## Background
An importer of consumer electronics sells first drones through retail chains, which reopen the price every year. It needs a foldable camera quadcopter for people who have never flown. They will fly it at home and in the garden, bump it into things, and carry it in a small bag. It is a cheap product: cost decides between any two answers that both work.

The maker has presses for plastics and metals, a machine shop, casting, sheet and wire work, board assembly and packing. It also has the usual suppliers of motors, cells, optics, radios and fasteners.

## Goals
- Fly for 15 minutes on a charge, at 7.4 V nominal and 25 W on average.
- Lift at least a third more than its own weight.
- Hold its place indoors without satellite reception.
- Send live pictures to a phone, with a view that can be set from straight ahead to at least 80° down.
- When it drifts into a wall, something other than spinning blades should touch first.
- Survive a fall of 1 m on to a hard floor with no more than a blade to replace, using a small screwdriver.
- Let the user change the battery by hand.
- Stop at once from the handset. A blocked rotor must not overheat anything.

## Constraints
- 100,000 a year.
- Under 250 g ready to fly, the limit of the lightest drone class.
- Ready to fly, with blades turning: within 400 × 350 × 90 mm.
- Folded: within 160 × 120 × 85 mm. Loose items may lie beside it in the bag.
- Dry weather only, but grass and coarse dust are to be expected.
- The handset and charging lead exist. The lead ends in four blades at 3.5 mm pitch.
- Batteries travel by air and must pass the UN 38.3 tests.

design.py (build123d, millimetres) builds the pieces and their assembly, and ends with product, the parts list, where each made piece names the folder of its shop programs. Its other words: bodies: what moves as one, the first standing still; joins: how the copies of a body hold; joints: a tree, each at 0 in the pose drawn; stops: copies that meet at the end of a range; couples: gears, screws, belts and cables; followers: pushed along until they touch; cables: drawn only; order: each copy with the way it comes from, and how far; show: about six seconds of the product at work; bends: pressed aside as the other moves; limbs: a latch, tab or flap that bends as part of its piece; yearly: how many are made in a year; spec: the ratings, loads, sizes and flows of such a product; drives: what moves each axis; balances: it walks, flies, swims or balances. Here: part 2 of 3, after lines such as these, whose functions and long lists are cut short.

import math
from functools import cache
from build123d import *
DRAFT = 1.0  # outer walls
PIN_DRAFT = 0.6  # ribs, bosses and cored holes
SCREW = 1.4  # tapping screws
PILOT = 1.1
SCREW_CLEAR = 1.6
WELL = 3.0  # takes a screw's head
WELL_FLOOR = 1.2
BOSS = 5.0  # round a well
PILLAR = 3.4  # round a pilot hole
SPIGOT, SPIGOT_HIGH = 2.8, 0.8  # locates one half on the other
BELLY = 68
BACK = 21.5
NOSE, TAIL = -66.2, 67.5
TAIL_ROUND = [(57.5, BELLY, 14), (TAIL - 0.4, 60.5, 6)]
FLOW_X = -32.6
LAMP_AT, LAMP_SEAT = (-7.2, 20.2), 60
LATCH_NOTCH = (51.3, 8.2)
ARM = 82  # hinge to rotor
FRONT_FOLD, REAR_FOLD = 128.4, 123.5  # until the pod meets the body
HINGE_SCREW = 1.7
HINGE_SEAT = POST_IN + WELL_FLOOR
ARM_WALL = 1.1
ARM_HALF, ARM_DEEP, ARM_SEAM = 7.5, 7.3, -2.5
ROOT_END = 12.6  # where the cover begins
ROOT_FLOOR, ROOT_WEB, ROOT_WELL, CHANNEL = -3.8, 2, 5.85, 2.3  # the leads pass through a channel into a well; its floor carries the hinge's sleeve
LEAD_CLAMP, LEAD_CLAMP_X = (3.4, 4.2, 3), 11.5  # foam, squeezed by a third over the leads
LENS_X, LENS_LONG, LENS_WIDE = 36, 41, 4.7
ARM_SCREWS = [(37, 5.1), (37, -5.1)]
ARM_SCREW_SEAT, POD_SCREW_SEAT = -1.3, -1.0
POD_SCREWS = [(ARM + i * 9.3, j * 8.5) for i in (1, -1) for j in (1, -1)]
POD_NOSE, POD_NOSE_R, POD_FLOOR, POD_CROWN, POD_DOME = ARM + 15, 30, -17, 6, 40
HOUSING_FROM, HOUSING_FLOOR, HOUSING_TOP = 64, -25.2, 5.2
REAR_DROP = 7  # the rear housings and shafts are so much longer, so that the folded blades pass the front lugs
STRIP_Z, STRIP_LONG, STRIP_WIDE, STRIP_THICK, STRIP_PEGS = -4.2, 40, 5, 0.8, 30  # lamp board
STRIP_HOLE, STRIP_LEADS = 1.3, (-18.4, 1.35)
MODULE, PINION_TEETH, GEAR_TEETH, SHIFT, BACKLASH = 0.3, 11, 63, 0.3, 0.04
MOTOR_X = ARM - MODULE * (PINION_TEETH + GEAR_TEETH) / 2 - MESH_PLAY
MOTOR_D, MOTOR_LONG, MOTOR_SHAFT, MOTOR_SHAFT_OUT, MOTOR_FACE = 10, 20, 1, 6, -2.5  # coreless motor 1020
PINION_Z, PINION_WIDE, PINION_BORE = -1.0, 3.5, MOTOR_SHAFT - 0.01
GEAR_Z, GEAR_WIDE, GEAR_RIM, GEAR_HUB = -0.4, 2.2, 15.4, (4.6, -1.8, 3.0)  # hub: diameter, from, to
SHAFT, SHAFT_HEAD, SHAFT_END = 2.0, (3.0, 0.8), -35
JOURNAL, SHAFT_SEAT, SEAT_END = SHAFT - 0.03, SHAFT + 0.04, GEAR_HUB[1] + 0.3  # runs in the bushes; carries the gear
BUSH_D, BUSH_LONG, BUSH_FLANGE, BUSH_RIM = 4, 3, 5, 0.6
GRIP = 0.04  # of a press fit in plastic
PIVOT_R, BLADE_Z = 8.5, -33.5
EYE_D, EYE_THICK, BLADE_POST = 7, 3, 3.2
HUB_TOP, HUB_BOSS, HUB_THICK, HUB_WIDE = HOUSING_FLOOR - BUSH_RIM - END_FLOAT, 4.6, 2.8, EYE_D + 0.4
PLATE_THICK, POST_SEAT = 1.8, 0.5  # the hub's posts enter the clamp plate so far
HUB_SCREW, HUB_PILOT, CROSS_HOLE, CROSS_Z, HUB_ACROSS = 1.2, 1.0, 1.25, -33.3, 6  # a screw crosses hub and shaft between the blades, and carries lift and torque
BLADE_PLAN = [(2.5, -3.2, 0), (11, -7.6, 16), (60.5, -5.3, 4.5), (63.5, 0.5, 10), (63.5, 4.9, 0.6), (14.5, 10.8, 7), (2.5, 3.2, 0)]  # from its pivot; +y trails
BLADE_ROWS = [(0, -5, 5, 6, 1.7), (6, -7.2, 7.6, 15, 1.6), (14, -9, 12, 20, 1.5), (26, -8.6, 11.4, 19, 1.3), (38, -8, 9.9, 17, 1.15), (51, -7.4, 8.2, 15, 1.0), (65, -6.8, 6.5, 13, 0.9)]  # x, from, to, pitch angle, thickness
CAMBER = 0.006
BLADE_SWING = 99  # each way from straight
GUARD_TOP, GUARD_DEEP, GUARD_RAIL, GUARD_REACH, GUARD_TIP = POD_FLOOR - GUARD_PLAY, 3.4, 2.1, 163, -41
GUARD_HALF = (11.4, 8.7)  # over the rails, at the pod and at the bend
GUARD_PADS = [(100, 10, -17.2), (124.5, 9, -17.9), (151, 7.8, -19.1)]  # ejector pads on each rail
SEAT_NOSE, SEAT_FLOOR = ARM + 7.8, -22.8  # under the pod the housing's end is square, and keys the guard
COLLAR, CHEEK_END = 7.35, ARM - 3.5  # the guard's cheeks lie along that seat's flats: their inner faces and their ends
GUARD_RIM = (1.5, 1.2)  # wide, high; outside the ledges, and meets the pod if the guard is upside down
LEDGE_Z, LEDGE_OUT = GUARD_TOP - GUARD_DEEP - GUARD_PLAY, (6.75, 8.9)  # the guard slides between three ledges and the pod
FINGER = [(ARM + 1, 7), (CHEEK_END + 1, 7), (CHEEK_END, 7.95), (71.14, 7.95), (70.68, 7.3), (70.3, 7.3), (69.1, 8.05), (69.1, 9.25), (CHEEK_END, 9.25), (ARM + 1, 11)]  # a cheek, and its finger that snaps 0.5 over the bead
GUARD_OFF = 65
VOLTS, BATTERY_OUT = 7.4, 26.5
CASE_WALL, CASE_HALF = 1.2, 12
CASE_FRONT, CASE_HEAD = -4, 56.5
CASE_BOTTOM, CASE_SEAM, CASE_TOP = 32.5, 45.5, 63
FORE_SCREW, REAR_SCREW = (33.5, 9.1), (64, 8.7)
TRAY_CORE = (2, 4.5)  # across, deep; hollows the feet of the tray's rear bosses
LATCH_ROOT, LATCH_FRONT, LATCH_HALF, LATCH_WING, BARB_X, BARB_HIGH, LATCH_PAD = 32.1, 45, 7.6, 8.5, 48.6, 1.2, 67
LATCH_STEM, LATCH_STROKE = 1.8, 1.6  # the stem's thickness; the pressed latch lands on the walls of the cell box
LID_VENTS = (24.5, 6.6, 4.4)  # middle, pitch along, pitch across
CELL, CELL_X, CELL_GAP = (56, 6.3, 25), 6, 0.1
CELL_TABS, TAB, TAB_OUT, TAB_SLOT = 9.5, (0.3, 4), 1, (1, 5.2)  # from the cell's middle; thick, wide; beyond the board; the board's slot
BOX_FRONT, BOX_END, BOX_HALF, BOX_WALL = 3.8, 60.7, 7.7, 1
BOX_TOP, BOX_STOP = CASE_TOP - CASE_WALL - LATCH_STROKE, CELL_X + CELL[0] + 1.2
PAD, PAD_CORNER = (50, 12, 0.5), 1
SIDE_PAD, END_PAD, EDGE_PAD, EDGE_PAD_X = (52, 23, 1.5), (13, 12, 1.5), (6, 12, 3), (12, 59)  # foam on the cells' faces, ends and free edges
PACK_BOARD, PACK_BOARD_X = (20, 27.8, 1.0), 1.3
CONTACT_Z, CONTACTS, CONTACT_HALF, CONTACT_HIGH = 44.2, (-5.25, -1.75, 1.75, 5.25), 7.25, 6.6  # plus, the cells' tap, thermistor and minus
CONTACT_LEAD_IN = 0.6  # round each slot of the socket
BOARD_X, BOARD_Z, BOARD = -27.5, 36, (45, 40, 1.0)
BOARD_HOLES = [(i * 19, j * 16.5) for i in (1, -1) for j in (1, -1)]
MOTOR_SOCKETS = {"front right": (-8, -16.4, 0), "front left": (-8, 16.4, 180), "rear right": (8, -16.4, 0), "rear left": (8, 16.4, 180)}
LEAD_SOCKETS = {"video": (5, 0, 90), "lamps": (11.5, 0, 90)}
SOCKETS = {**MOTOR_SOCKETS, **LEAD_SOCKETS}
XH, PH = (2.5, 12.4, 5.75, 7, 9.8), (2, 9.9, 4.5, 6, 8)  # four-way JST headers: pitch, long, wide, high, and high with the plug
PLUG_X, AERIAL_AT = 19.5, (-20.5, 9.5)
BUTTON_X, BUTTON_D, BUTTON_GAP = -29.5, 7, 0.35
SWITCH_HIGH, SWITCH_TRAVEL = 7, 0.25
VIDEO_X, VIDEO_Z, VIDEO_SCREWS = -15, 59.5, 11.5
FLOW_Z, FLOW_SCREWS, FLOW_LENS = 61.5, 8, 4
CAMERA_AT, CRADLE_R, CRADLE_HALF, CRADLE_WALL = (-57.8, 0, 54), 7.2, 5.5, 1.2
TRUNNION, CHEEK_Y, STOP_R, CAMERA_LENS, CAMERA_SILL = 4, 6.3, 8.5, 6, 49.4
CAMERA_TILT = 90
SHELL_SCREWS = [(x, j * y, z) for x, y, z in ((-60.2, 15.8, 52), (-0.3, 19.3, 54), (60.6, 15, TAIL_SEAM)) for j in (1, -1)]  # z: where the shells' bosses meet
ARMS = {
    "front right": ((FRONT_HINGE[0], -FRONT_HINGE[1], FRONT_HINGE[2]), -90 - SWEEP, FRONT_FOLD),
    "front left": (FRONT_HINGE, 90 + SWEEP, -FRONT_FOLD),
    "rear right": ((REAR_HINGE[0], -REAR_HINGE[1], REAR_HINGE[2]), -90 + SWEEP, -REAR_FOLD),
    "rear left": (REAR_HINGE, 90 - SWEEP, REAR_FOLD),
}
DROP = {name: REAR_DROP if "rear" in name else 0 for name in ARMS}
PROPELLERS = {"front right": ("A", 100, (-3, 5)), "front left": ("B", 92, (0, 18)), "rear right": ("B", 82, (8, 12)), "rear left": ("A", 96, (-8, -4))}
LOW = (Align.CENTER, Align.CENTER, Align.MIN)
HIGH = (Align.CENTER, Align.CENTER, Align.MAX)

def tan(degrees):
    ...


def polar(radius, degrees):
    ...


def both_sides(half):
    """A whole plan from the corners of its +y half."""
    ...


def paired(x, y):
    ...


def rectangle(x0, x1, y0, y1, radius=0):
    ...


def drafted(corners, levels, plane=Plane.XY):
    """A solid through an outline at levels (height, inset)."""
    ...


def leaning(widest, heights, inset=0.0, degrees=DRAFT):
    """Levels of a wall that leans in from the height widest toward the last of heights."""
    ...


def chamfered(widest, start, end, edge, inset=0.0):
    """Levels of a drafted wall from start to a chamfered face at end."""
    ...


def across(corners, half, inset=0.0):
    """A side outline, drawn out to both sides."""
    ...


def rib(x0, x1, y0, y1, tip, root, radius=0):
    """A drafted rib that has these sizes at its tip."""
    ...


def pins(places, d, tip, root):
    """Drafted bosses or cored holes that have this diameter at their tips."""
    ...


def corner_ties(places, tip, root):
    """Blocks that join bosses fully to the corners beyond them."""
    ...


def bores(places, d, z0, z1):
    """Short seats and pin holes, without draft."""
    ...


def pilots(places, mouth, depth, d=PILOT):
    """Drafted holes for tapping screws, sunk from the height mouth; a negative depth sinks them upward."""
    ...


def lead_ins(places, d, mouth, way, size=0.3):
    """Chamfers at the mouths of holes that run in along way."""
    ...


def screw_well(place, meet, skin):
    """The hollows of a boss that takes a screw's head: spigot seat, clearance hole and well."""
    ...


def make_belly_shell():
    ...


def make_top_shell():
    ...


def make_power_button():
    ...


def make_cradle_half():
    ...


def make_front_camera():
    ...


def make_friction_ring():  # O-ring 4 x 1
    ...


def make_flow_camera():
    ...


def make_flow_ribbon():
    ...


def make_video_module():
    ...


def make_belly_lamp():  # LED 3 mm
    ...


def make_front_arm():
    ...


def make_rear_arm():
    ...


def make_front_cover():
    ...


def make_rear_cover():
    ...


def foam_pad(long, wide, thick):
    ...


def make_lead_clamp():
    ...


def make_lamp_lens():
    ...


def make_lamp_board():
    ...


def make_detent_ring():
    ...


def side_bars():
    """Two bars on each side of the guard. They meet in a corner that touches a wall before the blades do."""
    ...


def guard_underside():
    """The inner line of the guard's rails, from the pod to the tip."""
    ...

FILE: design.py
@cache
def make_guard():
    near, far = GUARD_HALF
    (rim, high), under, bar = GUARD_RIM, GUARD_TOP - GUARD_DEEP, GUARD_TIP + 3.6
    top = [(GUARD_REACH, GUARD_TIP, 0), (GUARD_REACH, GUARD_TIP + 3, 0), (GUARD_REACH - 1.9, GUARD_TOP - 2.4, 8), (125, GUARD_TOP - 0.8, 400), (POD_NOSE, GUARD_TOP, 0), (ARM - 2, GUARD_TOP, 0)]
    plan = both_sides([(ARM, 12.1, 0.8), (ARM + 11, near, 0), (GUARD_REACH - 9, far, 0), (GUARD_REACH + 1, far, 0)])
    window = both_sides([(POD_NOSE - 0.6, 0, POD_NOSE_R), (ARM + 12, near - GUARD_RAIL - 0.1, 1), (GUARD_REACH - 9, far - GUARD_RAIL, 0), (GUARD_REACH + 2, far - GUARD_RAIL, 0)])
    base = both_sides([(ARM + 0.8, 11.7, 0), (ARM + 11.2, near - 0.3, 2), (POD_NOSE - 0.9, 0, POD_NOSE_R)])
    with BuildPart() as skirt:
        add(drafted(base, [(under - high, 0.05), (under + 0.5, 0)]))
        add(drafted([(ARM - 5, y, r) if x < ARM + 1 else (x, y, r) for x, y, r in base], [(under - high - 1, rim - 0.05), (under + 1, rim)]), mode=Mode.SUBTRACT)
    with BuildPart() as guard:
        add(across([*guard_underside(), (GUARD_REACH - 2.8, GUARD_TIP, 0), *top], 20))
        add(drafted(plan, leaning(GUARD_TOP, (GUARD_TIP - 1, GUARD_TOP + 1), degrees=PIN_DRAFT)), mode=Mode.INTERSECT)
        add(drafted(window, [(bar, 2), *leaning(GUARD_TOP, (GUARD_TOP + 1, bar + 1.8), degrees=PIN_DRAFT)[::-1]]), mode=Mode.SUBTRACT)
        with BuildSketch(Plane.YZ.offset(GUARD_REACH - 5)):
            Polygon((far - 2.4, GUARD_TIP), (far + 1.6, GUARD_TIP), (far + 1.6, GUARD_TIP + 4), align=None)
            mirror(about=Plane.YZ)
        extrude(amount=6, mode=Mode.SUBTRACT)
        for side in (1, -1):
            add(drafted([(x, side * y, 0) for x, y in FINGER], leaning(GUARD_TOP, (under, GUARD_TOP), degrees=PIN_DRAFT)))
        add(drafted(rectangle(CHEEK_END - 2, SEAT_NOSE - (ARM_SEAM - GUARD_TOP) * tan(DRAFT), -COLLAR, COLLAR, 0.8), leaning(GUARD_TOP, (GUARD_TOP + 1, under - 1))), mode=Mode.SUBTRACT)
        add(skirt.part)
        add(side_bars())
        for x, y, z in GUARD_PADS:
            add(pins(paired(x, y), 1.6, z + 0.3, z - 1))
    return guard.part


# ---------------------------------------------------------------- Rotor drive
def spur(teeth, shift):
    """The outline of an involute wheel, with a tooth on +x."""
    pitch = MODULE * teeth / 2
    base, tip, root = pitch * math.cos(math.radians(20)), pitch + MODULE * (1 + shift), pitch - MODULE * (1.25 - shift)
    involute = lambda r: math.sqrt(max(r * r / base / base - 1, 0)) - math.acos(min(base / r, 1))
    half = lambda r: math.degrees((MODULE * (math.pi / 2 + 2 * shift * tan(20)) - BACKLASH) / (2 * pitch) + involute(pitch) - involute(r))
    start = max(base, root)
    radii, edges = (start, (start + tip) / 2, tip), []
    for k in range(teeth):
        middle, step = 360 * k / teeth, 360 / teeth
        rising, falling = ([polar(r, middle + side * half(r)) for r in radii] for side in (-1, 1))
        edges += [Edge.make_three_point_arc(*rising), Edge.make_line(rising[-1], falling[-1]), Edge.make_three_point_arc(*falling[::-1])]
        gap = [falling[0], polar(root, middle + half(root)), polar(root, middle + step - half(root)), polar(start, middle + step - half(start))]
        edges += [Edge.make_line(a, b) for a, b in zip(gap, gap[1:]) if math.dist(a, b) > 1e-6]
    return Face(Wire(edges))


def make_pinion():
    with BuildPart() as pinion:
        extrude(spur(PINION_TEETH, SHIFT), amount=PINION_WIDE)
        Hole(PINION_BORE / 2)
    return pinion.part


@cache
def make_main_gear():
    hub, low, high = GEAR_HUB
    with BuildPart() as gear:
        extrude(Pos(0, 0, GEAR_Z) * spur(GEAR_TEETH, -SHIFT), amount=GEAR_WIDE)
        add([*bores([(0, 0)], GEAR_RIM, GEAR_Z, GEAR_Z + 0.55), *bores([(0, 0)], GEAR_RIM, GEAR_Z + GEAR_WIDE - 0.55, high)], mode=Mode.SUBTRACT)
        add(bores([(0, 0)], hub, low, high))
        with PolarLocations(5, 4, 45):
            Hole(1.6)
        Hole(SHAFT_SEAT / 2 - GRIP)
        add(lead_ins([(0, 0)], SHAFT, high, -1, 0.2), mode=Mode.SUBTRACT)
    return gear.part


def shaft_profile(drop, journal=JOURNAL / 2):
    """Half the rotor shaft's section, (radius, z), from its head to its tip."""
    (head, high), seat = SHAFT_HEAD, GEAR_HUB[2]
    step = [(SHAFT_SEAT / 2, SEAT_END), (journal, SEAT_END)] if journal < SHAFT_SEAT / 2 else []
    tip = [(journal, SHAFT_END + 0.3), (JOURNAL / 2 - 0.25, SHAFT_END), (0, SHAFT_END)]
    return [(0, seat + high), (head / 2 - 0.2, seat + high), (head / 2, seat + high - 0.2), (head / 2, seat), (SHAFT_SEAT / 2, seat), *step, *((r, z - drop) for r, z in tip)]


def rotor_shaft(drop):  # knurled under the head
    with BuildPart() as shaft:
        with BuildSketch(Plane.XZ):
            Polygon(*shaft_profile(drop), align=None)
        revolve(axis=Axis.Z)
        with Locations(Location((0, 0, CROSS_Z - drop), (90, 0, 0))):
            Hole(CROSS_HOLE / 2)
    return shaft.part


def make_front_shaft():
    return rotor_shaft(0)


def make_rear_shaft():
    return rotor_shaft(REAR_DROP)


def make_bush():
    with BuildPart() as bush:
        Cylinder(BUSH_FLANGE / 2, BUSH_RIM, align=LOW)
        Cylinder(BUSH_D / 2, BUSH_LONG - BUSH_RIM, align=HIGH)
        Hole(SHAFT / 2)
        chamfer(bush.edges().group_by(Axis.Z)[0], 0.15)
    return bush.part


def make_motor_can():
    with BuildPart() as can:
        Cylinder(MOTOR_D / 2, MOTOR_LONG, align=HIGH)
        fillet(can.edges().group_by(Axis.Z)[-1], 0.4)
        Cylinder(1.75, 0.5, align=LOW)
        with Locations((0, 0, -MOTOR_LONG)):
            Cylinder(MOTOR_D / 2 - 0.5, 0.8, mode=Mode.SUBTRACT)  # the rear cap lies inside the rim
        with Locations((0, 0, 0.5)):
            Hole(MOTOR_SHAFT / 2 + 0.03, MOTOR_LONG - 1.5)
    return can.part


def make_motor_shaft():
    with BuildPart() as shaft:
        with Locations((0, 0, MOTOR_SHAFT_OUT)):
            Cylinder(MOTOR_SHAFT / 2, MOTOR_SHAFT_OUT + MOTOR_LONG - 3, align=HIGH)
        chamfer(shaft.edges().group_by(Axis.Z)[-1], 0.1)
    return shaft.part


# ---------------------------------------------------------------- Propeller
PIVOTS = [(PIVOT_R, 0), (-PIVOT_R, 0)]
HUB_FACE, PLATE_FACE = BLADE_Z + EYE_THICK / 2 + 0.1, BLADE_Z - EYE_THICK / 2 - 0.1
POST_END, PLATE_SEAT = PLATE_FACE - POST_SEAT, PLATE_FACE - PLATE_THICK


def cross_pilot(length):
    """The hole for the screw that crosses the hub."""
    return Solid.make_cylinder(HUB_PILOT / 2, length, Plane((0, -HUB_ACROSS / 2 - 0.5, CROSS_Z), z_dir=(0, 1, 0)))


def make_hub():
    floor, rim = HUB_FACE + WELL_FLOOR, HUB_FACE + HUB_THICK
    with BuildPart() as hub:
        with BuildSketch(Plane.XY.offset(HUB_FACE)):
            SlotCenterToCenter(2 * PIVOT_R, HUB_WIDE)
        extrude(amount=HUB_THICK)
        with BuildSketch(Plane.XY.offset(floor)):  # a pocket with a rib along its middle
            SlotCenterToCenter(2 * PIVOT_R, EYE_D - 1.6)
            Rectangle(2 * PIVOT_R, 0.9, mode=Mode.SUBTRACT)
            Rectangle(HUB_BOSS - 1, HUB_WIDE, mode=Mode.SUBTRACT)
        extrude(amount=HUB_THICK, mode=Mode.SUBTRACT)
        add([*pins([(0, 0)], HUB_BOSS, HUB_TOP, floor), *pins(PIVOTS, BLADE_POST, rim, floor)])
        add([*pins(PIVOTS, BLADE_POST, POST_END, HUB_FACE), rib(-HUB_BOSS / 2, HUB_BOSS / 2, -HUB_ACROSS / 2, HUB_ACROSS / 2, PLATE_FACE + 0.1, HUB_FACE, 1)])
        add([*bores(PIVOTS, PILOT, POST_END, rim), *lead_ins(PIVOTS, PILOT, POST_END, 1, 0.15)], mode=Mode.SUBTRACT)
        add([*bores([(0, 0)], SHAFT, PLATE_FACE, HUB_TOP), *lead_ins([(0, 0)], SHAFT, HUB_TOP, -1), cross_pilot(HUB_ACROSS + 1)], mode=Mode.SUBTRACT)
    return hub.part


def make_clamp_plate():  # on the free side of the propeller, where a driver reaches its screws
    with BuildPart() as plate:
        with BuildSketch(Plane.XY.offset(PLATE_FACE)):
            SlotCenterToCenter(2 * PIVOT_R, HUB_WIDE)
        extrude(amount=-PLATE_THICK)
        fillet(plate.edges().group_by(Axis.Z)[0], 0.7)
        add([*bores(PIVOTS, BLADE_POST + 0.1, POST_END, PLATE_FACE), *lead_ins(PIVOTS, BLADE_POST + 0.1, PLATE_FACE, -1, 0.2), *bores(PIVOTS, SCREW_CLEAR, PLATE_SEAT, PLATE_FACE)], mode=Mode.SUBTRACT)
    return plate.part


def camber_line(row, y):
    """Height of the blade's mean line at y, in one of its rows."""
    return y * tan(row[3]) + CAMBER * y * y


def blade_section(row):
    x, y0, y1, _, thick = row
    faces = [[(x, y, camber_line(row, y) + side * t / 2) for y, t in ((y0, 0.65), ((y0 + y1) / 2, thick), (y1, 0.55))] for side in (1, -1)]
    return Wire([Edge.make_three_point_arc(*faces[0]), Edge.make_line(faces[0][2], faces[1][2]), Edge.make_three_point_arc(*faces[1][::-1]), Edge.make_line(faces[1][0], faces[0][0])])


@cache
def make_blade_a():
    with BuildPart() as blade:
        add(Solid.make_loft([blade_section(row) for row in BLADE_ROWS]))
        add(drafted(BLADE_PLAN, [(-6, 0), (8, 0)]), mode=Mode.INTERSECT)
        with BuildSketch():
            with Locations((2.2, 0)):
                SlotCenterToCenter(4.4, EYE_D)
        extrude(amount=EYE_THICK / 2, both=True)
        Hole(BLADE_POST / 2 + 0.13)
        with BuildSketch(Plane.XY.offset(EYE_THICK / 2)):  # two pockets in the root
            with Locations((4.4, 0)):
                Circle(2.6)
                Rectangle(6, 0.9, mode=Mode.SUBTRACT)
            Circle(EYE_D / 2, mode=Mode.SUBTRACT)
        extrude(amount=-1.3, mode=Mode.SUBTRACT)
    return blade.part


@cache
def make_blade_b():
    with BuildPart() as blade:
        add(mirror(make_blade_a(), about=Plane.XZ, mode=Mode.PRIVATE))
    return blade.part


# ---------------------------------------------------------------- Battery
PACK_FLOOR = CASE_BOTTOM + CASE_WALL
CELLS, CELL_MIDDLE = paired(CELL_X, (CELL[1] + CELL_GAP) / 2), PACK_FLOOR + PAD[2] + CELL[2] / 2
PACK_BOARD_Z = PACK_FLOOR + 0.1 + PACK_BOARD[1] / 2
TAB_PLACES = [(y + math.copysign((TAB_SLOT[0] - TAB[0]) / 2, y), CELL_MIDDLE + z - PACK_BOARD_Z) for _, y in CELLS for z in (CELL_TABS, -CELL_TABS)]  # the board's slots; each tab lies on its slot's inner wall


@cache
def lid_skin(inset=0.0):
    profile = [(CASE_FRONT - 3, 38, 0), (TAIL + 0.05, 38, 0), *((x, z, r) for x, z, r in reversed(TAIL_ROUND)), (CASE_FRONT - 3, BELLY, 0)]
    with BuildPart() as skin:
        add(drafted(both_sides([(CASE_FRONT, CASE_HALF, 1.5), (TAIL + 2, CASE_HALF, 0)]), leaning(CASE_SEAM, (CASE_SEAM - inset, BELLY + 1), inset)))
        add(across(profile, 20, inset), mode=Mode.INTERSECT)
        add(across([(CASE_FRONT - 5, CASE_TOP, 0), (CASE_HEAD, CASE_TOP, 0), (CASE_HEAD + 0.1, BELLY + 3, 0), (CASE_FRONT - 5, BELLY + 3, 0)], 20, -inset), mode=Mode.SUBTRACT)
    return skin.part


@cache
def tray_skin(inset=0.0):
    with BuildPart() as skin:
        add(drafted(both_sides([(CASE_FRONT, CASE_HALF, 1.5), (TAIL - 0.1, CASE_HALF, 0)]), chamfered(CASE_SEAM, CASE_SEAM, CASE_BOTTOM, 0.4, inset)))
    return skin.part


def board_slots(tip, root, reach=0.0):
    """Ribs that hold the pack's board by its corners; the rear ones run on by reach."""
    ribs = ((PACK_BOARD_X - 1.15, 1), (PACK_BOARD_X + PACK_BOARD[2] + 0.15, 1 + reach))
    return [rib(x, x + long, side * 7.6, side * (CASE_HALF - 0.8), tip, root) for x, long in ribs for side in (1, -1)]


def socket_window(way):
    """The tray's (-1) or the lid's (1) part of the opening for the socket."""
    return rib(CASE_FRONT - 2, CASE_FRONT + 2.5, -CONTACT_HALF - 0.15, CONTACT_HALF + 0.15, CONTACT_Z + way * (CONTACT_HIGH / 2 + 0.1), CASE_SEAM - way)


def latch_room():
    """The opening in the lid round the latch's wide end."""
    return drafted(rectangle(LATCH_FRONT - 1.1, CASE_HEAD, -LATCH_WING - 1, LATCH_WING + 1), [(CASE_TOP - 2, 0), (BELLY, 0)])


@cache
def make_battery_lid():
    step, top, under, end = LATCH_NOTCH[0], CASE_TOP, CASE_TOP - CASE_WALL, CASE_HEAD - 0.9
    middle, pitch, rows = LID_VENTS
    tongue = [(LATCH_FRONT, under), (LATCH_FRONT, top), (LATCH_FRONT + 0.4, top), (BARB_X - 0.6, top + BARB_HIGH), (BARB_X, top + BARB_HIGH), (BARB_X, top), (step + 0.3, top), (step + 1, LATCH_PAD),
              (end, LATCH_PAD), (end, LATCH_PAD - CASE_WALL), (step + 2.1, LATCH_PAD - CASE_WALL), (step + 1.4, under)]
    with BuildPart() as inside:
        add([*pins(paired(*FORE_SCREW), BOSS, BOX_TOP, BELLY), *pins(paired(*REAR_SCREW), BOSS, CASE_SEAM, BELLY)])
        add(corner_ties(paired(*REAR_SCREW), CASE_SEAM, BELLY))
        add(board_slots(CASE_TOP - 4.5, CASE_TOP))
        add(rib(EDGE_PAD_X[1] + 1, EDGE_PAD_X[1] + 2, -REAR_SCREW[1], REAR_SCREW[1], under, BELLY))  # bears on the rear edge pad
        add(lid_skin(CASE_WALL / 2), mode=Mode.INTERSECT)
    with BuildPart() as lid:
        add(lid_skin())
        add(lid_skin(CASE_WALL), mode=Mode.SUBTRACT)
        add(inside.part)
        add(across([(LATCH_ROOT - 6, under + 0.1, 0), (LATCH_ROOT - 3, top - LATCH_STEM, 0), (LATCH_FRONT - 3, top - LATCH_STEM, 0), (LATCH_FRONT - 1.2, under + 0.1, 0)], rows - 0.55))  # stiffens the latch's stem
        add([latch_room(), socket_window(1)], mode=Mode.SUBTRACT)
        with BuildSketch(Plane.XY.offset(CASE_TOP)):
            with Locations((middle, 0)), GridLocations(pitch, rows, 6, 3):
                Rectangle(4.6, 1.1)
            with Locations(*paired(LATCH_ROOT, rows)):  # the outer rows run on and free the latch's stem
                Rectangle(LATCH_FRONT - LATCH_ROOT, 1.1, align=(Align.MIN, Align.CENTER))
        extrude(amount=-2, mode=Mode.SUBTRACT)
        with BuildSketch(Plane.XY.offset(CASE_TOP)):
            with Locations((middle, 0)), GridLocations(1, rows, 1, 3):
                SlotOverall(39.5, 2)
        extrude(amount=-0.2, mode=Mode.SUBTRACT)
        with BuildSketch(Plane.XZ):
            Polygon(*tongue, align=None)
        extrude(amount=LATCH_HALF, both=True)
        with Locations((LATCH_FRONT - 0.4, 0, under)):
            Box(1.6, 2 * rows - 1.1, CASE_WALL, align=LOW)
        with Locations(((LATCH_FRONT + step) / 2, 0, under)):  # wings, which land on the cell box
            Box(step - LATCH_FRONT, 2 * LATCH_WING, CASE_WALL, align=LOW)
        with Locations(*((step + 2.7, y, LATCH_PAD) for y in (-5.5, 5.5))):  # grip ribs
            Box(3, 1, 0.5, align=LOW)
        add([*bores(paired(*FORE_SCREW), SCREW_CLEAR, BOX_TOP, top), *pins(paired(*FORE_SCREW), WELL, BOX_TOP + WELL_FLOOR, top + 1)], mode=Mode.SUBTRACT)
        for place in paired(*REAR_SCREW):
            add(screw_well(place, CASE_SEAM, BELLY + 1), mode=Mode.SUBTRACT)
    return lid.part


def cell_box():
    """Flat walls beside the cells and a bulkhead ahead of them, with slits for their tabs. The walls carry the fore screws and stop the latch."""
    (x, y), outer, floor = FORE_SCREW, BOX_HALF + BOX_WALL, CASE_BOTTOM + CASE_WALL / 2
    with BuildPart() as box:
        add([rib(BOX_FRONT, BOX_END, -outer, outer, BOX_TOP, floor), rib(x - PILLAR / 2, x + PILLAR / 2, -y - SCREW, y + SCREW, BOX_TOP, floor, 0.5)])
        add(drafted(rectangle(BOX_FRONT + BOX_WALL, TAIL, -BOX_HALF, BOX_HALF), [(BOX_TOP + 0.6, -0.5), *leaning(BOX_TOP, (BOX_TOP - 0.6, floor - 1), degrees=PIN_DRAFT)]), mode=Mode.SUBTRACT)
        add([rib(BOX_FRONT - 1, CELL_X, y - 0.7, y + 0.7, CASE_BOTTOM + CASE_WALL, BOX_TOP + 1) for _, y in CELLS], mode=Mode.SUBTRACT)
    return box.part


@cache
def make_battery_tray():
    fore, rear = paired(*FORE_SCREW), paired(*REAR_SCREW)
    with BuildPart() as inside:
        add(pins(rear, PILLAR + 0.6, CASE_SEAM, CASE_BOTTOM))
        add(corner_ties(rear, CASE_SEAM, CASE_BOTTOM))
        add(board_slots(CASE_BOTTOM + 4.5, CASE_BOTTOM, 1))
        for side in (1, -1):  # ties from the cell box to the walls
            add([rib(x0, x1, side * (BOX_HALF + 0.3), side * CASE_HALF, CASE_SEAM - 0.2, CASE_BOTTOM) for x0, x1 in ((BOX_FRONT + 0.3, BOX_FRONT + 1.3), (FORE_SCREW[0] - 1.2, FORE_SCREW[0] + 1.2), (BOX_END - 0.5, REAR_SCREW[0] - 1))])
        add(rib(BOX_STOP + 0.5, TAIL, -0.5, 0.5, CASE_SEAM - 0.2, CASE_BOTTOM))
        add(tray_skin(CASE_WALL / 2), mode=Mode.INTERSECT)
    with BuildPart() as tray:
        add(tray_skin())
        add(tray_skin(CASE_WALL), mode=Mode.SUBTRACT)
        add([inside.part, cell_box()])
        add(rib(BOX_STOP, BOX_STOP + BOX_WALL, -4.6, 4.6, CELL_MIDDLE + END_PAD[0] / 2, CASE_BOTTOM + CASE_WALL / 2))  # behind the cells
        add(bores(rear, SPIGOT, CASE_SEAM, CASE_SEAM + SPIGOT_HIGH))
        add([socket_window(-1), *pilots(rear, CASE_SEAM + SPIGOT_HIGH, 8), *pilots(fore, BOX_TOP, 5)], mode=Mode.SUBTRACT)
        add(pins(rear, TRAY_CORE[0], CASE_BOTTOM + TRAY_CORE[1], CASE_BOTTOM - 1), mode=Mode.SUBTRACT)
    return tray.part


def make_cell():
    long, thick, high = CELL
    with BuildPart() as cell:
        with Locations((long / 2, 0, 0)):
            Box(long, thick, high, align=LOW)
        fillet(cell.edges().filter_by(Axis.X), 1.5)
        reach = CELL_X - PACK_BOARD_X + TAB_OUT
        with Locations(*((-reach / 2, 0, high / 2 + z) for z in (-CELL_TABS, CELL_TABS))):  # the tabs pass through the board and are soldered on its far side
            Box(reach, *TAB)
    return cell.part


def make_cell_pad():
    return foam_pad(*PAD)


def make_side_pad():
    return foam_pad(*SIDE_PAD)


def make_end_pad():
    return foam_pad(*END_PAD)


def make_edge_pad():
    return foam_pad(*EDGE_PAD)


def make_pack_board():
    with BuildPart() as board:
        Box(*PACK_BOARD, align=LOW)
        with BuildSketch():
            with Locations(*TAB_PLACES):
                SlotOverall(TAB_SLOT[1], TAB_SLOT[0], 90)
        extrude(amount=PACK_BOARD[2], mode=Mode.SUBTRACT)
    return board.part


def make_pack_socket():
    long = PACK_BOARD_X - CASE_FRONT - 0.2
    with BuildPart() as socket:
        with Locations((-long / 2, 0, 0)):
            Box(long, 2 * CONTACT_HALF, CONTACT_HIGH)
        for y in CONTACTS:
            add(drafted(rectangle(y - 0.45, y + 0.45, -2.3, 2.3), [(-long, -CONTACT_LEAD_IN), (1 - long, 0), (-0.5, 0)], Plane.YZ), mode=Mode.SUBTRACT)
    return socket.part


def make_battery_plug():
    middle, tip = CONTACT_Z - BOARD_Z - BOARD[2], PACK_BOARD_X - 1 - BOARD_X - PLUG_X
    with BuildPart() as plug:
        Box(7, 2 * CONTACT_HALF, middle + 3, align=LOW)
        for y in CONTACTS:
            add(drafted(rectangle(y - 0.3, y + 0.3, middle - 2, middle + 2), [(3, 0), (tip - 0.5, 0), (tip, 0.15)], Plane.YZ))
    return plug.part


# ---------------------------------------------------------------- Flight board and small bought parts
def make_flight_board():
    with BuildPart() as board:
        Box(*BOARD, align=LOW)
        with Locations(*BOARD_HOLES):
            Hole(SCREW_CLEAR / 2)
    return board.part


def plugged_header(pitch, long, wide, high, mated):  # a header and its keyed plug, as one solid
    with BuildPart() as socket:
        Box(long, wide, high, align=LOW)
        Box(long - 0.5, wide - 1.1, mated, align=LOW)
        with Locations((0, -wide / 2, 2)):
            Box(2.4 * pitch, 0.8, high - 2, align=LOW, mode=Mode.SUBTRACT)  # keyway
    return socket.part


def make_motor_socket():
    return plugged_header(*XH)


def make_lead_socket():
    return plugged_header(*PH)


def make_switch_body():  # tactile switch 6 x 6
    with BuildPart() as body:
        Box(6, 6, 3.5, align=LOW)
        with GridLocations(7.4, 4.5, 2, 2):
            Box(1.6, 0.7, 0.3, align=LOW)
        with Locations((0, 0, 3.5)):
            Cylinder(1.85, 2.6, mode=Mode.SUBTRACT)
    return body.part


def make_switch_plunger():
    with BuildPart() as plunger:
        with Locations((0, 0, SWITCH_HIGH)):
            Cylinder(1.75, SWITCH_HIGH - 2.7, align=HIGH)
        chamfer(plunger.edges().sort_by(Axis.Z)[-1], 0.15)
    return plunger.part


@cache
def tapping_screw(d, length):
    head, high = round(1.9 * d, 1), 0.83 * d
    with BuildPart() as screw:
        with BuildSketch(Plane.XZ):
            Polygon((0, -length), (0.15, -length), (d / 2, 0.8 * d - length), (d / 2, 0), (head / 2, 0), (head / 2, 0.58 * high), (0.35 * head, high), (0, high), align=None)
        revolve(axis=Axis.Z)
        with Locations((0, 0, high)):  # cross recess
            Box(d, 0.25 * d, high, mode=Mode.SUBTRACT)
            Box(0.25 * d, d, high, mode=Mode.SUBTRACT)
    return screw.part


def make_short_screw():
    return tapping_screw(SCREW, 4)


def make_screw():
    return tapping_screw(SCREW, 5)


def make_hub_screw():
    return tapping_screw(HUB_SCREW, HUB_ACROSS)


def make_hinge_screw():
    return tapping_screw(HINGE_SCREW, 6)


# ---------------------------------------------------------------- Places
OVER = Rot(180, 0, 0)
ARM_AT = {name: Location(hinge, (0, 0, heading)) for name, (hinge, heading, _) in ARMS.items()}
ROTOR_AT = {name: at * Pos(ARM, 0, 0) for name, at in ARM_AT.items()}
MOTOR_AT = {name: at * Pos(MOTOR_X, 0, MOTOR_FACE) for name, at in ARM_AT.items()}
SHAFT_AT = {name: at * Rot(0, 0, PROPELLERS[name][1]) for name, at in ROTOR_AT.items()}
HUB_AT = {name: at * Pos(0, 0, -DROP[name]) for name, at in SHAFT_AT.items()}
BLADE_AT = {(name, k): at * Rot(0, 0, 180 * k) * Location((PIVOT_R, 0, BLADE_Z), (0, 0, PROPELLERS[name][2][k])) for name, at in HUB_AT.items() for k in (0, 1)}
BATTERY_AT = Pos(BATTERY_OUT, 0, 0)
BOARD_AT = Pos(BOARD_X, 0, BOARD_Z)
SOCKET_AT = {name: BOARD_AT * Location((x, y, BOARD[2]), (0, 0, turn)) for name, (x, y, turn) in SOCKETS.items()}
SWITCH_AT = Pos(BUTTON_X, 0, BOARD_Z) * OVER
PACK_BOARD_AT = Plane((PACK_BOARD_X + PACK_BOARD[2], 0, PACK_BOARD_Z), x_dir=(0, -1, 0), z_dir=(-1, 0, 0)).location
STACK_AT = BATTERY_AT * Pos(CELL_X + CELL[0] / 2, 0, CELL_MIDDLE)
CASE_SCREWS = [*((x, y, BOX_TOP + WELL_FLOOR) for x, y in paired(*FORE_SCREW)), *((x, y, CASE_SEAM + SPIGOT_HIGH + WELL_FLOOR) for x, y in paired(*REAR_SCREW))]

if __name__ == "__main__":
    clamp, lens, lamp_board, detent, guard = make_lead_clamp(), make_lamp_lens(), make_lamp_board(), make_detent_ring(), make_guard()
    can, motor_shaft, pinion, gear, bush = make_motor_can(), make_motor_shaft(), make_pinion(), make_main_gear(), make_bush()
    hub, plate, cradle, ring, lamp, cell, socket = make_hub(), make_clamp_plate(), make_cradle_half(), make_friction_ring(), make_belly_lamp(), make_cell(), make_lead_socket()
    motor_socket, side_pad, end_pad, edge_pad = make_motor_socket(), make_side_pad(), make_end_pad(), make_edge_pad()
    screw, short_screw, hub_screw, hinge_screw = make_screw(), make_short_screw(), make_hub_screw(), make_hinge_screw()
    assembly = Compound(children=[
        Location() * make_top_shell(),  # Top shell-1
        Location() * make_belly_shell(),  # Belly shell-1
        *[Pos(x, y, z + SPIGOT_HIGH + WELL_FLOOR) * screw for x, y, z in SHELL_SCREWS],  # Shell screw
        *[at * Pos(0, 0, HINGE_SEAT) * hinge_screw for at in ARM_AT.values()],  # Hinge screw
        BOARD_AT * make_flight_board(),  # Flight board-1
        *[BOARD_AT * Pos(x, y, BOARD[2]) * short_screw for x, y in BOARD_HOLES],  # Board screw
        *[SOCKET_AT[name] * motor_socket for name in MOTOR_SOCKETS],  # Motor socket
        *[SOCKET_AT[name] * socket for name in LEAD_SOCKETS],  # Lead socket
        BOARD_AT * Pos(PLUG_X, 0, BOARD[2]) * make_battery_plug(),  # Battery plug-1
        SWITCH_AT * make_switch_body(),  # Power switch-1
        SWITCH_AT * make_switch_plunger(),  # Switch plunger-1
        Pos(BUTTON_X, 0, 0) * make_power_button(),  # Power button-1
        Pos(VIDEO_X, 0, VIDEO_Z) * make_video_module(),  # Video module-1
        Pos(FLOW_X, 0, FLOW_Z) * make_flow_camera(),  # Flow camera-1
        Pos(FLOW_X, 0, FLOW_Z) * make_flow_ribbon(),  # Flow ribbon-1
        *[Pos(x, y, z) * OVER * short_screw for x, half, z in ((VIDEO_X, VIDEO_SCREWS, VIDEO_Z), (FLOW_X, FLOW_SCREWS, FLOW_Z)) for y in (half, -half)],  # Module screw
        *[Pos(x, y, LAMP_SEAT - 1) * lamp for x, y in paired(*LAMP_AT)],  # Belly lamp
        *[Location(CAMERA_AT, (turn, 0, 0)) * cradle for turn in (-90, 90)],  # Cradle half
        Pos(CAMERA_AT) * make_front_camera(),  # Front camera-1
        *[Location(CAMERA_AT, (turn, 0, 0)) * Pos(0, 0, (CRADLE_HALF + CHEEK_Y) / 2) * ring for turn in (-90, 90)],  # Friction ring
        BATTERY_AT * make_battery_tray(),  # Battery tray-1
        BATTERY_AT * make_battery_lid(),  # Battery lid-1
        BATTERY_AT * Pos(CELL_X + CELL[0] / 2, 0, PACK_FLOOR) * make_cell_pad(),  # Cell pad-1
        *[BATTERY_AT * Pos(x, y, PACK_FLOOR + PAD[2]) * cell for x, y in CELLS],  # Cell
        *[STACK_AT * Rot(turn, 0, 0) * Pos(0, 0, CELL[1] + CELL_GAP / 2) * side_pad for turn in (-90, 90)],  # Side pad
        *[STACK_AT * Rot(0, turn, 0) * Pos(0, 0, CELL[0] / 2) * end_pad for turn in (-90, 90)],  # End pad
        *[BATTERY_AT * Pos(x, 0, CELL_MIDDLE + CELL[2] / 2) * edge_pad for x in EDGE_PAD_X],  # Edge pad
        BATTERY_AT * PACK_BOARD_AT * make_pack_board(),  # Pack board-1
        BATTERY_AT * Pos(PACK_BOARD_X, 0, CONTACT_Z) * make_pack_socket(),  # Pack socket-1
        *[BATTERY_AT * Pos(place) * screw for place in CASE_SCREWS],  # Case screw
        *[at * make_front_arm() for name, at in ARM_AT.items() if "front" in name],  # Front arm
        *[at * make_rear_arm() for name, at in ARM_AT.items() if "rear" in name],  # Rear arm
        *[at * Pos(LEAD_CLAMP_X, 0, -ARM_WALL - LEAD_CLAMP[2]) * clamp for at in ARM_AT.values()],  # Lead clamp
        *[at * make_front_cover() for name, at in ARM_AT.items() if "front" in name],  # Front cover
        *[at * make_rear_cover() for name, at in ARM_AT.items() if "rear" in name],  # Rear cover
        *[at * Pos(x, y, POD_SCREW_SEAT) * screw for at in ARM_AT.values() for x, y in POD_SCREWS],  # Pod screw
        *[at * Pos(x, y, ARM_SCREW_SEAT) * short_screw for at in ARM_AT.values() for x, y in ARM_SCREWS],  # Arm screw
        *[at * Pos(LENS_X, 0, 0) * lens for at in ARM_AT.values()],  # Lamp lens
        *[at * Pos(LENS_X, 0, STRIP_Z) * lamp_board for at in ARM_AT.values()],  # Lamp board
        *[at * Pos(0, 0, -ARM_DEEP) * detent for at in ARM_AT.values()],  # Detent ring
        *[at * guard for at in ARM_AT.values()],  # Guard
        *[at * can for name, at in MOTOR_AT.items() if PROPELLERS[name][0] == "B"],  # Motor
        *[at * motor_shaft for name, at in MOTOR_AT.items() if PROPELLERS[name][0] == "B"],  # Motor shaft
        *[at * can for name, at in MOTOR_AT.items() if PROPELLERS[name][0] == "A"],  # Reverse motor
        *[at * motor_shaft for name, at in MOTOR_AT.items() if PROPELLERS[name][0] == "A"],  # Reverse motor shaft

        *[at * Location((MOTOR_X, 0, PINION_Z), (0, 0, 180)) * pinion for at in ARM_AT.values()],  # Pinion
        *[at * Rot(0, 0, 180) * gear for at in ROTOR_AT.values()],  # Main gear
        *[at * make_front_shaft() for name, at in SHAFT_AT.items() if "front" in name],  # Front shaft
        *[at * make_rear_shaft() for name, at in SHAFT_AT.items() if "rear" in name],  # Rear shaft
        *[at * seat * bush for name, at in ROTOR_AT.items() for seat in (Pos(0, 0, ARM_SEAM), Pos(0, 0, HOUSING_FLOOR - DROP[name]) * OVER)],  # Bush
        *[at * hub for at in HUB_AT.values()],  # Hub
        *[at * plate for at in HUB_AT.values()],  # Clamp plate
        *[at * Location((0, HUB_ACROSS / 2 + 0.02, CROSS_Z), (-90, 0, 0)) * hub_screw for at in HUB_AT.values()],  # Hub screw
        *[at * Pos(x, y, PLATE_SEAT) * OVER * screw for at in HUB_AT.values() for x, y in PIVOTS],  # Blade screw
        *[at * make_blade_a() for (name, _), at in BLADE_AT.items() if PROPELLERS[name][0] == "A"],  # Blade A
        *[at * make_blade_b() for (name, _), at in BLADE_AT.items() if PROPELLERS[name][0] == "B"],  # Blade B
    ])


# ---------------------------------------------------------------- The product
BLACK = "#3c3c3f plastic"
MOTOR = "coreless motor 10 x 20, shaft 1, 7.4 V, 60000 rpm, 2.5 A, clockwise, red and blue leads"  # seen from the pinion, with red on plus; drives the B blades
REVERSE_MOTOR = "coreless motor 10 x 20, shaft 1, 7.4 V, 60000 rpm, 2.5 A, anticlockwise, black and white leads"  # with white on plus; drives the A blades
SWITCH = "tactile switch 6 x 6 x 7, surface mount, 1.6 N"
FLOW = "optical flow camera module 3.3 V 0.1 W with ribbon"


def made(folder, material="ABS", finish=BLACK, **more):
    return {"folder": folder, "material": material, "finish": finish, **more}


def bought(name, material, finish, grams, **more):
    return {"bought": name, "material": material, "finish": finish, "grams": grams, **more}


def screws(size):
    return {"bought": f"TAPPING {size}", "finish": "steel"}


PIECES = {
    "Top shell": made("top_shell"),
    "Belly shell": made("belly_shell"),
    "Power button": made("power_button"),
    "Cradle half": made("cradle_half"),
    "Battery tray": made("battery_tray"),
    "Battery lid": made("battery_lid"),
    "Cell pad": made("cell_pad", "foam", "black foam"),
    "Side pad": made("side_pad", "foam", "black foam"),
    "End pad": made("end_pad", "foam", "black foam"),
    "Edge pad": made("edge_pad", "foam", "black foam"),
    "Front arm": made("front_arm"),
    "Rear arm": made("rear_arm"),
    "Lead clamp": made("lead_clamp", "foam", "black foam"),
    "Front cover": made("front_cover"),
    "Rear cover": made("rear_cover"),
    "Lamp lens": made("lamp_lens", "PC", "white plastic"),
    "Detent ring": made("detent_ring", "acetal (POM)", "white plastic", flexible=True),
    "Guard": made("guard", "PP", "#2a2a2c plastic"),
    "Pinion": made("pinion", "brass C360", "brass"),
    "Main gear": made("main_gear", "acetal (POM)", "white plastic"),
    "Front shaft": made("front_shaft", "stainless steel 304", "steel"),
    "Rear shaft": made("rear_shaft", "stainless steel 304", "steel"),
    "Hub": made("hub", "PA6"),
    "Clamp plate": made("clamp_plate", "PA6"),
    "Blade A": made("blade_a", "PA6"),
    "Blade B": made("blade_b", "PA6"),
    "Flight board": made("flight_board", "FR4", "green"),
    "Pack board": made("pack_board", "FR4", "green"),
    "Lamp board": made("lamp_board", "FR4", "white"),
    "Motor": bought(MOTOR, "steel, nickel plated", "nickel", 7.8),
    "Motor shaft": bought(MOTOR, "stainless steel", "steel", 0.2),
    "Reverse motor": bought(REVERSE_MOTOR, "steel, nickel plated", "nickel", 7.8),
    "Reverse motor shaft": bought(REVERSE_MOTOR, "stainless steel", "steel", 0.2),
    "Bush": bought("flanged sintered bush 2 x 4 x 3, flange 5 x 0.6", "sintered bronze SINT-A50, oil-soaked", "bronze", 0.21),
    "Cell": bought("lithium pouch cell 632556, 3.7 V, 1 Ah, 25 C, tabs", "cell in aluminium foil", "aluminium", 22),
    "Pack socket": bought("battery blade socket, 4 poles, 3.5 mm pitch, 10 A, with 0.6 lead-in", "PA6-GF30, plated brass", "black plastic", 0.8),
    "Battery plug": bought("battery blade plug, 4 poles, 3.5 mm pitch, 10 A", "PA6-GF30, plated brass", "black plastic", 1.6),
    "Motor socket": bought("XH 2.5 header with keyed plug, 4 ways, 3 A", "PA6, tinned brass", "white plastic", 0.6),
    "Lead socket": bought("PH 2.0 header with keyed plug, 4 ways, 2 A", "PA6, tinned brass", "white plastic", 0.3),
    "Power switch": bought(SWITCH, "pa6", "black plastic", 0.25),
    "Switch plunger": bought(SWITCH, "pom", "grey plastic", 0.06),
    "Video module": bought("Wi-Fi video module 5 GHz, 1080p, 7.4 V 1.5 W", "FR4", "dark green plastic", 3),
    "Front camera": bought("camera module 8 x 8, 1080p, 3.3 V 0.2 W, with lead", "PC, glass", "black plastic", 0.7),
    "Flow camera": bought(FLOW, "FR4, PC, glass", "black plastic", 0.7),
    "Flow ribbon": bought(FLOW, "copper on polyimide", "#d9772b plastic", 0.06),
    "Belly lamp": {"bought": "LED 3", "finish": "white plastic"},
    "Friction ring": {"bought": "ORING 4x1"},
    **{name: screws("1.4x5") for name in ("Shell screw", "Case screw", "Pod screw", "Blade screw")},
    **{name: screws("1.4x4") for name in ("Board screw", "Module screw", "Arm screw")},
    "Hub screw": screws("1.2x6"),
    "Hinge screw": screws("1.7x6"),
}

NAMES = list(ARMS)
UP, DOWN = [0, 0, 1], [0, 0, -1]
RATIO = GEAR_TEETH / PINION_TEETH


def copies(piece, count, k=0):
    """The names of the k-th set of count copies."""
    return [f"{piece}-{count * k + i}" for i in range(1, count + 1)]


def front_or_rear(piece, k):
    return f"{('Front', 'Rear')[k // 2]} {piece}-{k % 2 + 1}"


def blades_of(k):
    hand = PROPELLERS[NAMES[k]][0]
    return copies(f"Blade {hand}", 2, sum(PROPELLERS[name][0] == hand for name in NAMES[:k]))


def motor_of(k):
    hand = PROPELLERS[NAMES[k]][0]
    piece, n = "Motor" if hand == "B" else "Reverse motor", sum(PROPELLERS[name][0] == hand for name in NAMES[:k + 1])
    return f"{piece}-{n}", f"{piece} shaft-{n}"


def propeller(name, hub, swing):
    """The joints of a propeller whose hub stands at this angle to its arm, with both blades swung toward the body."""
    _, drawn, swings = PROPELLERS[name]
    return {f"{name} rotor": hub - drawn, f"{name} blade 1": swing - swings[0], f"{name} blade 2": -swing - swings[1]}


def put(names, way=None, travel=10):
    return {"put": names if isinstance(names, list) else [names], **({"from": way, "travel": travel} if way else {})}


# To fold it: pull off the guards, lay the blades aside, fold the front arms, lay the rear blades along their arms, fold the rear arms. It is then 142 x 107.
GUARDS_OFF = {f"{name} guard": GUARD_OFF for name in NAMES}
BLADES_ASIDE = {**propeller("front right", 90, 87), **propeller("front left", 90, 87), **propeller("rear right", 110, 17), **propeller("rear left", 70, 17)}
BLADES_ALONG = {**BLADES_ASIDE, **propeller("rear right", 90, 93), **propeller("rear left", 90, 93)}
FRONT_FOLDED = {f"{name} arm": FRONT_FOLD for name in NAMES[:2]}
BUTTON_TRAVEL = BUTTON_GAP + SWITCH_TRAVEL
CELL_FOAM = [*copies("Side pad", 2), *copies("End pad", 2), *copies("Edge pad", 2)]
BOARD_SOCKETS = [*copies("Motor socket", len(MOTOR_SOCKETS)), *copies("Lead socket", len(LEAD_SOCKETS)), "Battery plug-1"]
BODIES = {
    "body": ["Top shell-1"],
    "camera": [*copies("Cradle half", 2), "Front camera-1", *copies("Friction ring", 2)],
    "button": ["Power button-1"],
    "plunger": ["Switch plunger-1"],
    "battery": ["Battery tray-1", "Battery lid-1", "Cell pad-1", *CELL_FOAM, *copies("Cell", 2), "Pack board-1", "Pack socket-1", *copies("Case screw", 4)],
}
JOINTS = [
    {"name": "camera tilt", "type": "hinge", "on": "body", "moves": "camera", "at": CAMERA_AT, "axis": [0, 1, 0], "range": [0, CAMERA_TILT], "holds_by": ["Friction ring-1", "Belly shell-1"]},
    {"name": "power button", "type": "slide", "on": "body", "moves": "button", "at": [BUTTON_X, 0, BACK], "axis": UP, "range": [0, BUTTON_TRAVEL], "holds_by": "hand"},
    {"name": "switch", "type": "slide", "on": "body", "moves": "plunger", "at": [BUTTON_X, 0, BOARD_Z], "axis": UP, "range": [0, SWITCH_TRAVEL]},
    {"name": "battery", "type": "slide", "on": "body", "moves": "battery", "at": [TAIL, 0, CASE_SEAM], "axis": [1, 0, 0], "range": [-BATTERY_OUT, 46], "comes_out": True, "holds_by": ["Battery lid-1", "Belly shell-1"]},
]
STOPS = [
    {"joint": "camera tilt", "at": 0, "between": ["Cradle half-2", "Belly shell-1"]},
    {"joint": "camera tilt", "at": CAMERA_TILT, "between": ["Cradle half-1", "Top shell-1"]},
    {"joint": "battery", "at": -BATTERY_OUT, "between": ["Battery lid-1", "Belly shell-1"]},
]
JOINS = [
    *([part, "Flight board-1", "solder"] for part in (*BOARD_SOCKETS, "Power switch-1")),
    *([part, "Pack board-1", "solder"] for part in ("Pack socket-1", *copies("Cell", 2))),
    *([part, "Cell pad-1", "glue"] for part in ("Battery tray-1", *copies("Cell", 2))),
    *([pad, cell, "glue"] for pad, cell in zip(CELL_FOAM, 3 * copies("Cell", 2))),
    *([lamp, "Belly shell-1", "glue"] for lamp in copies("Belly lamp", 2)),
    ["Cradle half-1", "Cradle half-2", "press"],
]
LIMBS = [{"name": "latch", "of": "Battery lid-1", "box": [[LATCH_FRONT - 0.8, -LATCH_WING - 0.2, CASE_TOP - CASE_WALL - 0.1], [CASE_HEAD - 0.4, LATCH_WING + 0.2, BELLY]],
          "at": [LATCH_FRONT - 0.8 + BATTERY_OUT, 0, CASE_TOP - CASE_WALL / 2], "axis": [0, 1, 0], "range": [0, 13]}]
FOLLOWERS = [{"joint": "latch", "between": ["latch", "Belly shell-1"], "toward": -1}, {"joint": "switch", "between": ["Switch plunger-1", "Power button-1"], "toward": -1}]
COUPLES, DRIVES, ARM_ORDER = [], [], []
for k, (name, (hinge, heading, fold)) in enumerate(ARMS.items()):
    n, blades, bushes, outward = k + 1, blades_of(k), copies("Bush", 2, k), [*polar(1, heading), 0]
    beam, cover, spindle = (front_or_rear(piece, k) for piece in ("arm", "cover", "shaft"))
    motor, armature = motor_of(k)
    BODIES[f"{name} arm"] = [beam, cover, f"Lead clamp-{n}", f"Lamp lens-{n}", f"Lamp board-{n}", f"Detent ring-{n}", motor, *bushes, *copies("Pod screw", 4, k), *copies("Arm screw", 2, k)]
    BODIES[f"{name} guard"] = [f"Guard-{n}"]
    BODIES[f"{name} motor"] = [armature, f"Pinion-{n}"]
    BODIES[f"{name} rotor"] = [spindle, f"Main gear-{n}", f"Hub-{n}", f"Hub screw-{n}", f"Clamp plate-{n}", *copies("Blade screw", 2, k)]
    JOINTS += [
        {"name": f"{name} arm", "type": "hinge", "on": "body", "moves": f"{name} arm", "at": hinge, "axis": UP if fold > 0 else DOWN, "range": [0, abs(fold)],
         "after": {**GUARDS_OFF, **({**BLADES_ALONG, **FRONT_FOLDED} if k > 1 else BLADES_ASIDE)}, "holds_by": [f"Detent ring-{n}", "Top shell-1"]},
        {"name": f"{name} guard", "type": "slide", "on": f"{name} arm", "moves": f"{name} guard", "at": (ROTOR_AT[name] * Pos(0, 0, GUARD_TOP)).position, "axis": outward, "range": [0, GUARD_OFF],
         "comes_out": True, "holds_by": [f"Guard-{n}", beam]},
        {"name": f"{name} rotor", "type": "hinge", "on": f"{name} arm", "moves": f"{name} rotor", "at": ROTOR_AT[name].position, "axis": UP},
        {"name": f"{name} motor", "type": "hinge", "on": f"{name} arm", "moves": f"{name} motor", "at": MOTOR_AT[name].position, "axis": UP},
    ]
    for i, blade in enumerate(blades):
        joint, swing = f"{name} blade {i + 1}", PROPELLERS[name][2][i]
        BODIES[joint] = [blade]
        JOINTS.append({"name": joint, "type": "hinge", "on": f"{name} rotor", "moves": joint, "at": BLADE_AT[name, i].position, "axis": UP, "range": [-BLADE_SWING - swing, BLADE_SWING - swing], "holds_by": "load"})  # spin pulls it straight
    for i, side in enumerate((1, -1), 1):
        finger = f"{name} finger {i}"
        LIMBS.append({"name": finger, "of": f"Guard-{n}", "box": [[ARM - 14, side * 8.5 - 1.5, LEDGE_Z], [CHEEK_END - 0.1, side * 8.5 + 1.5, POD_FLOOR]],
                      "at": (ARM_AT[name] * Pos(CHEEK_END, side * 8.6, GUARD_TOP - GUARD_DEEP / 2)).position, "axis": [0, 0, -side], "range": [0, 4.5]})
        FOLLOWERS.append({"joint": finger, "between": [finger, beam], "toward": -1})
    STOPS += [{"joint": f"{name} arm", "at": 0, "between": [beam, "Belly shell-1"]}, {"joint": f"{name} arm", "at": abs(fold), "between": [beam, ("Top shell-1", "Belly shell-1")[k // 2]]},
              {"joint": f"{name} guard", "at": 0, "between": [f"Guard-{n}", beam]}]
    JOINS += [*([part, beam, "press"] for part in (*bushes, motor, f"Detent ring-{n}")), [f"Lead clamp-{n}", cover, "glue"]]
    JOINS += [[f"Pinion-{n}", armature, "press"], [f"Main gear-{n}", spindle, "press"]]
    COUPLES.append({"follows": f"{name} motor", "drive": f"{name} rotor", "ratio": -RATIO, "between": [f"Pinion-{n}", f"Main gear-{n}"]})
    DRIVES.append({"joint": f"{name} rotor", "by": [motor, armature], "rated": 0.007, "peak": 0.0115, "speed": 43200, "brake": False})
    ARM_ORDER += [
        {"group": f"motor {n}", "steps": [put([motor, armature]), put(f"Pinion-{n}", UP)]},  # pressed at the motor's maker before the rear cap goes on, with an anvil behind the shaft
        {"group": f"spindle {n}", "steps": [put(spindle), put(f"Main gear-{n}", DOWN, 48)]},
        {"group": f"propeller {n}", "steps": [put(f"Hub-{n}"), put(blades, DOWN), put(f"Clamp plate-{n}", DOWN), put(copies("Blade screw", 2, k), DOWN)]},
        {"group": f"cover {n}", "steps": [put(cover), put(f"Lead clamp-{n}", DOWN)]},
        {"group": f"arm {n}", "steps": [
            put(beam), put(f"Detent ring-{n}", DOWN), put(bushes[0], UP), put(bushes[1], DOWN), put(f"@motor {n}", UP, 30), put(f"@spindle {n}", UP, 48),
            put(f"Lamp board-{n}", UP), put(f"Lamp lens-{n}", UP), put(f"@cover {n}", UP, 15), put([*copies("Pod screw", 4, k), *copies("Arm screw", 2, k)], UP, 20),
            put(f"@propeller {n}", DOWN, 20), put(f"Hub screw-{n}", [*polar(1, heading + PROPELLERS[name][1] + 90), 0])]},
    ]

ORDER = [
    *ARM_ORDER,
    {"group": "flight board", "steps": [put("Flight board-1"), put(BOARD_SOCKETS, UP), put(["Power switch-1", "Switch plunger-1"], DOWN)]},
    {"group": "camera", "steps": [put("Cradle half-1"), put("Front camera-1", [0, -1, 0]), put("Cradle half-2", [0, -1, 0]), put("Friction ring-1", [0, 1, 0]), put("Friction ring-2", [0, -1, 0])]},
    {"group": "modules", "steps": [put("Video module-1"), put(["Flow camera-1", "Flow ribbon-1"], [-1, 0, 0])]},  # the ribbon is plugged in on the bench
    {"group": "belly", "steps": [put("Belly shell-1"), put(copies("Belly lamp", 2), DOWN, 35), put("@modules", DOWN, 40), put(copies("Module screw", 4), DOWN, 35)]},
    {"group": "cells", "steps": [put("Side pad-1"), put("Cell-1", [0, -1, 0]), put("Cell-2", [0, -1, 0]), put("Side pad-2", [0, -1, 0]),
                                 put("End pad-1", [-1, 0, 0]), put("End pad-2", [1, 0, 0]), put(copies("Edge pad", 2), UP)]},
    {"group": "pack", "steps": [put("Pack board-1"), put("Pack socket-1", [-1, 0, 0]), put("@cells", [1, 0, 0])]},
    {"group": "battery", "steps": [put("Battery tray-1"), put("Cell pad-1", UP, 30), put("@pack", UP, 30), put("Battery lid-1", UP, 25), put(copies("Case screw", 4), UP, 30)]},
    put("Top shell-1"), put("Power button-1", UP, 45), put("@flight board", UP, 40), put(copies("Board screw", 4), UP, 30), put("@camera", UP, 20),
    *(put(f"@arm {n}", UP, 60) for n in (1, 2, 3, 4)),
    # The video, camera and lamp leads are plugged in while the belly shell is held 50 above its seat; their service loops then fold in over the flight board.
    put("@belly", UP, 50), put([*copies("Shell screw", 6), *copies("Hinge screw", 4)], UP, 40), put("@battery", [1, 0, 0], 50),
    *(put(f"Guard-{n}", [*polar(1, heading), 0], 30) for n, (_, heading, _) in enumerate(ARMS.values(), 1)),
]


def on_arm(name, point, way):
    return [f"{name} arm", (ARM_AT[name] * Pos(point)).position, (Rot(0, 0, ARMS[name][1]) * Pos(way)).position]


def socket_pin(name, pin):
    pitch, *_, high = XH if name in MOTOR_SOCKETS else PH
    return ["body", (SOCKET_AT[name] * Pos(pitch * (pin - 1.5), 0, high)).position, DOWN]


def in_body(*points):
    return [["body", place, way] for place, way in points]


def through_hinge(name, y, lane, z, pin):
    """A lead's way under the clamp, round the hinge's sleeve, up into the lug, and in a slack loop to its socket. Folding unwinds it."""
    (x0, y0, top), _, fold = ARMS[name]
    turn, side, radius = math.copysign(1, fold), math.copysign(1, y0), 4.7 + lane
    way = [on_arm(name, (x, y, ROOT_FLOOR + 0.42), (-1, 0, 0)) for x in (ROOT_END + 0.3, 9.4)]
    way += [on_arm(name, (*polar(radius, turn * angle), z + lift), (*polar(1, turn * (angle + lead)), rise)) for angle, lead, lift, rise in ((50, 100, 0, 0), (120, 90, 0.6, 0.5), (160, 90, 3.6, 1.1))]
    way.append(["body", (x0 - math.copysign(2.5 + lane, x0), y0 - side * 8, top + 6.2 + z), (0, -side, 0.1)])
    if x0 < 0:
        way.append(["body", (x0 - 3.5, side * (17.5 - lane), top + 14.5 + z), (-1, 0, 0.3)])
    else:
        way += [["body", (12, side * (16.2 - lane), top + 2.5 + z), (-1, 0, -0.5)], ["body", (-10, side * (15.2 - lane), top - 3.5 + z), (-1, 0, 0)]]
    return [*way, socket_pin(name, pin)]


def motor_lead(name, k):
    side, rear, run = math.copysign(1, ARMS[name][2]) * (2 * k - 1), MOTOR_FACE - MOTOR_LONG, STRIP_Z - 0.9
    out = lambda r, z: (MOTOR_X + polar(r, 135)[0], side * polar(r, 135)[1], z)
    way = [(out(0.6, rear + 0.1), (-1, side, -1)), (out(3.5, rear - 1), (-1, side, 0)), (out(6.1, rear + 1.6), (0, 0, 1)), (out(6.1, run - 3.2), (0, 0, 1)), ((MOTOR_X - 7.6, side * 3.8, run), (-1, -0.2 * side, 0)),
           ((50, side * 2.4, run), (-1, 0, 0)), ((17.5, side * 2.4, run), (-1, 0, 0))]
    colour = (("red", "blue"), ("white", "black"))[PROPELLERS[name][0] == "A"][k]  # plus, then minus
    return {"d": 0.8, "finish": f"{colour} plastic", "through": [*(on_arm(name, *p) for p in way), *through_hinge(name, side * 1.5, 0.9 * k - 0.45, ROOT_FLOOR + 0.5, k)]}


def lamp_lead(name, k):
    side = 1 - 2 * k
    start = on_arm(name, (LENS_X + STRIP_LEADS[0], side * STRIP_LEADS[1], STRIP_Z), (-1, 0, -2))
    return {"d": 0.8, "finish": f"{('red', 'black')[k]} plastic", "through": [start, *through_hinge(name, side * 0.5, math.copysign(0.45, side * ARMS[name][2]), ROOT_FLOOR + 1.5, 2 + k)]}


FORWARD, AFT, LEFT, RIGHT = (-1, 0, 0), (1, 0, 0), (0, 1, 0), (0, -1, 0)


def belly_lamp_lead(side, k):
    """80 long: forward to the board's front edge and back to its socket."""
    x, lane = LAMP_AT[0] + 2.5 * k - 1.25, side * (11.6 - 0.8 * k)
    way = in_body(((x, side * LAMP_AT[1], LAMP_SEAT - 5), DOWN), ((-15, lane, 50), FORWARD), ((-42, lane - side, 50), FORWARD), ((-42, lane - side, 43.5), AFT), ((-21, lane - 3 * side, 47), (1, -0.5 * side, 0.6)))
    return {"d": 0.6, "finish": f"{('red', 'black')[k]} plastic", "through": [*way, socket_pin("lamps", 1 + side + k)]}
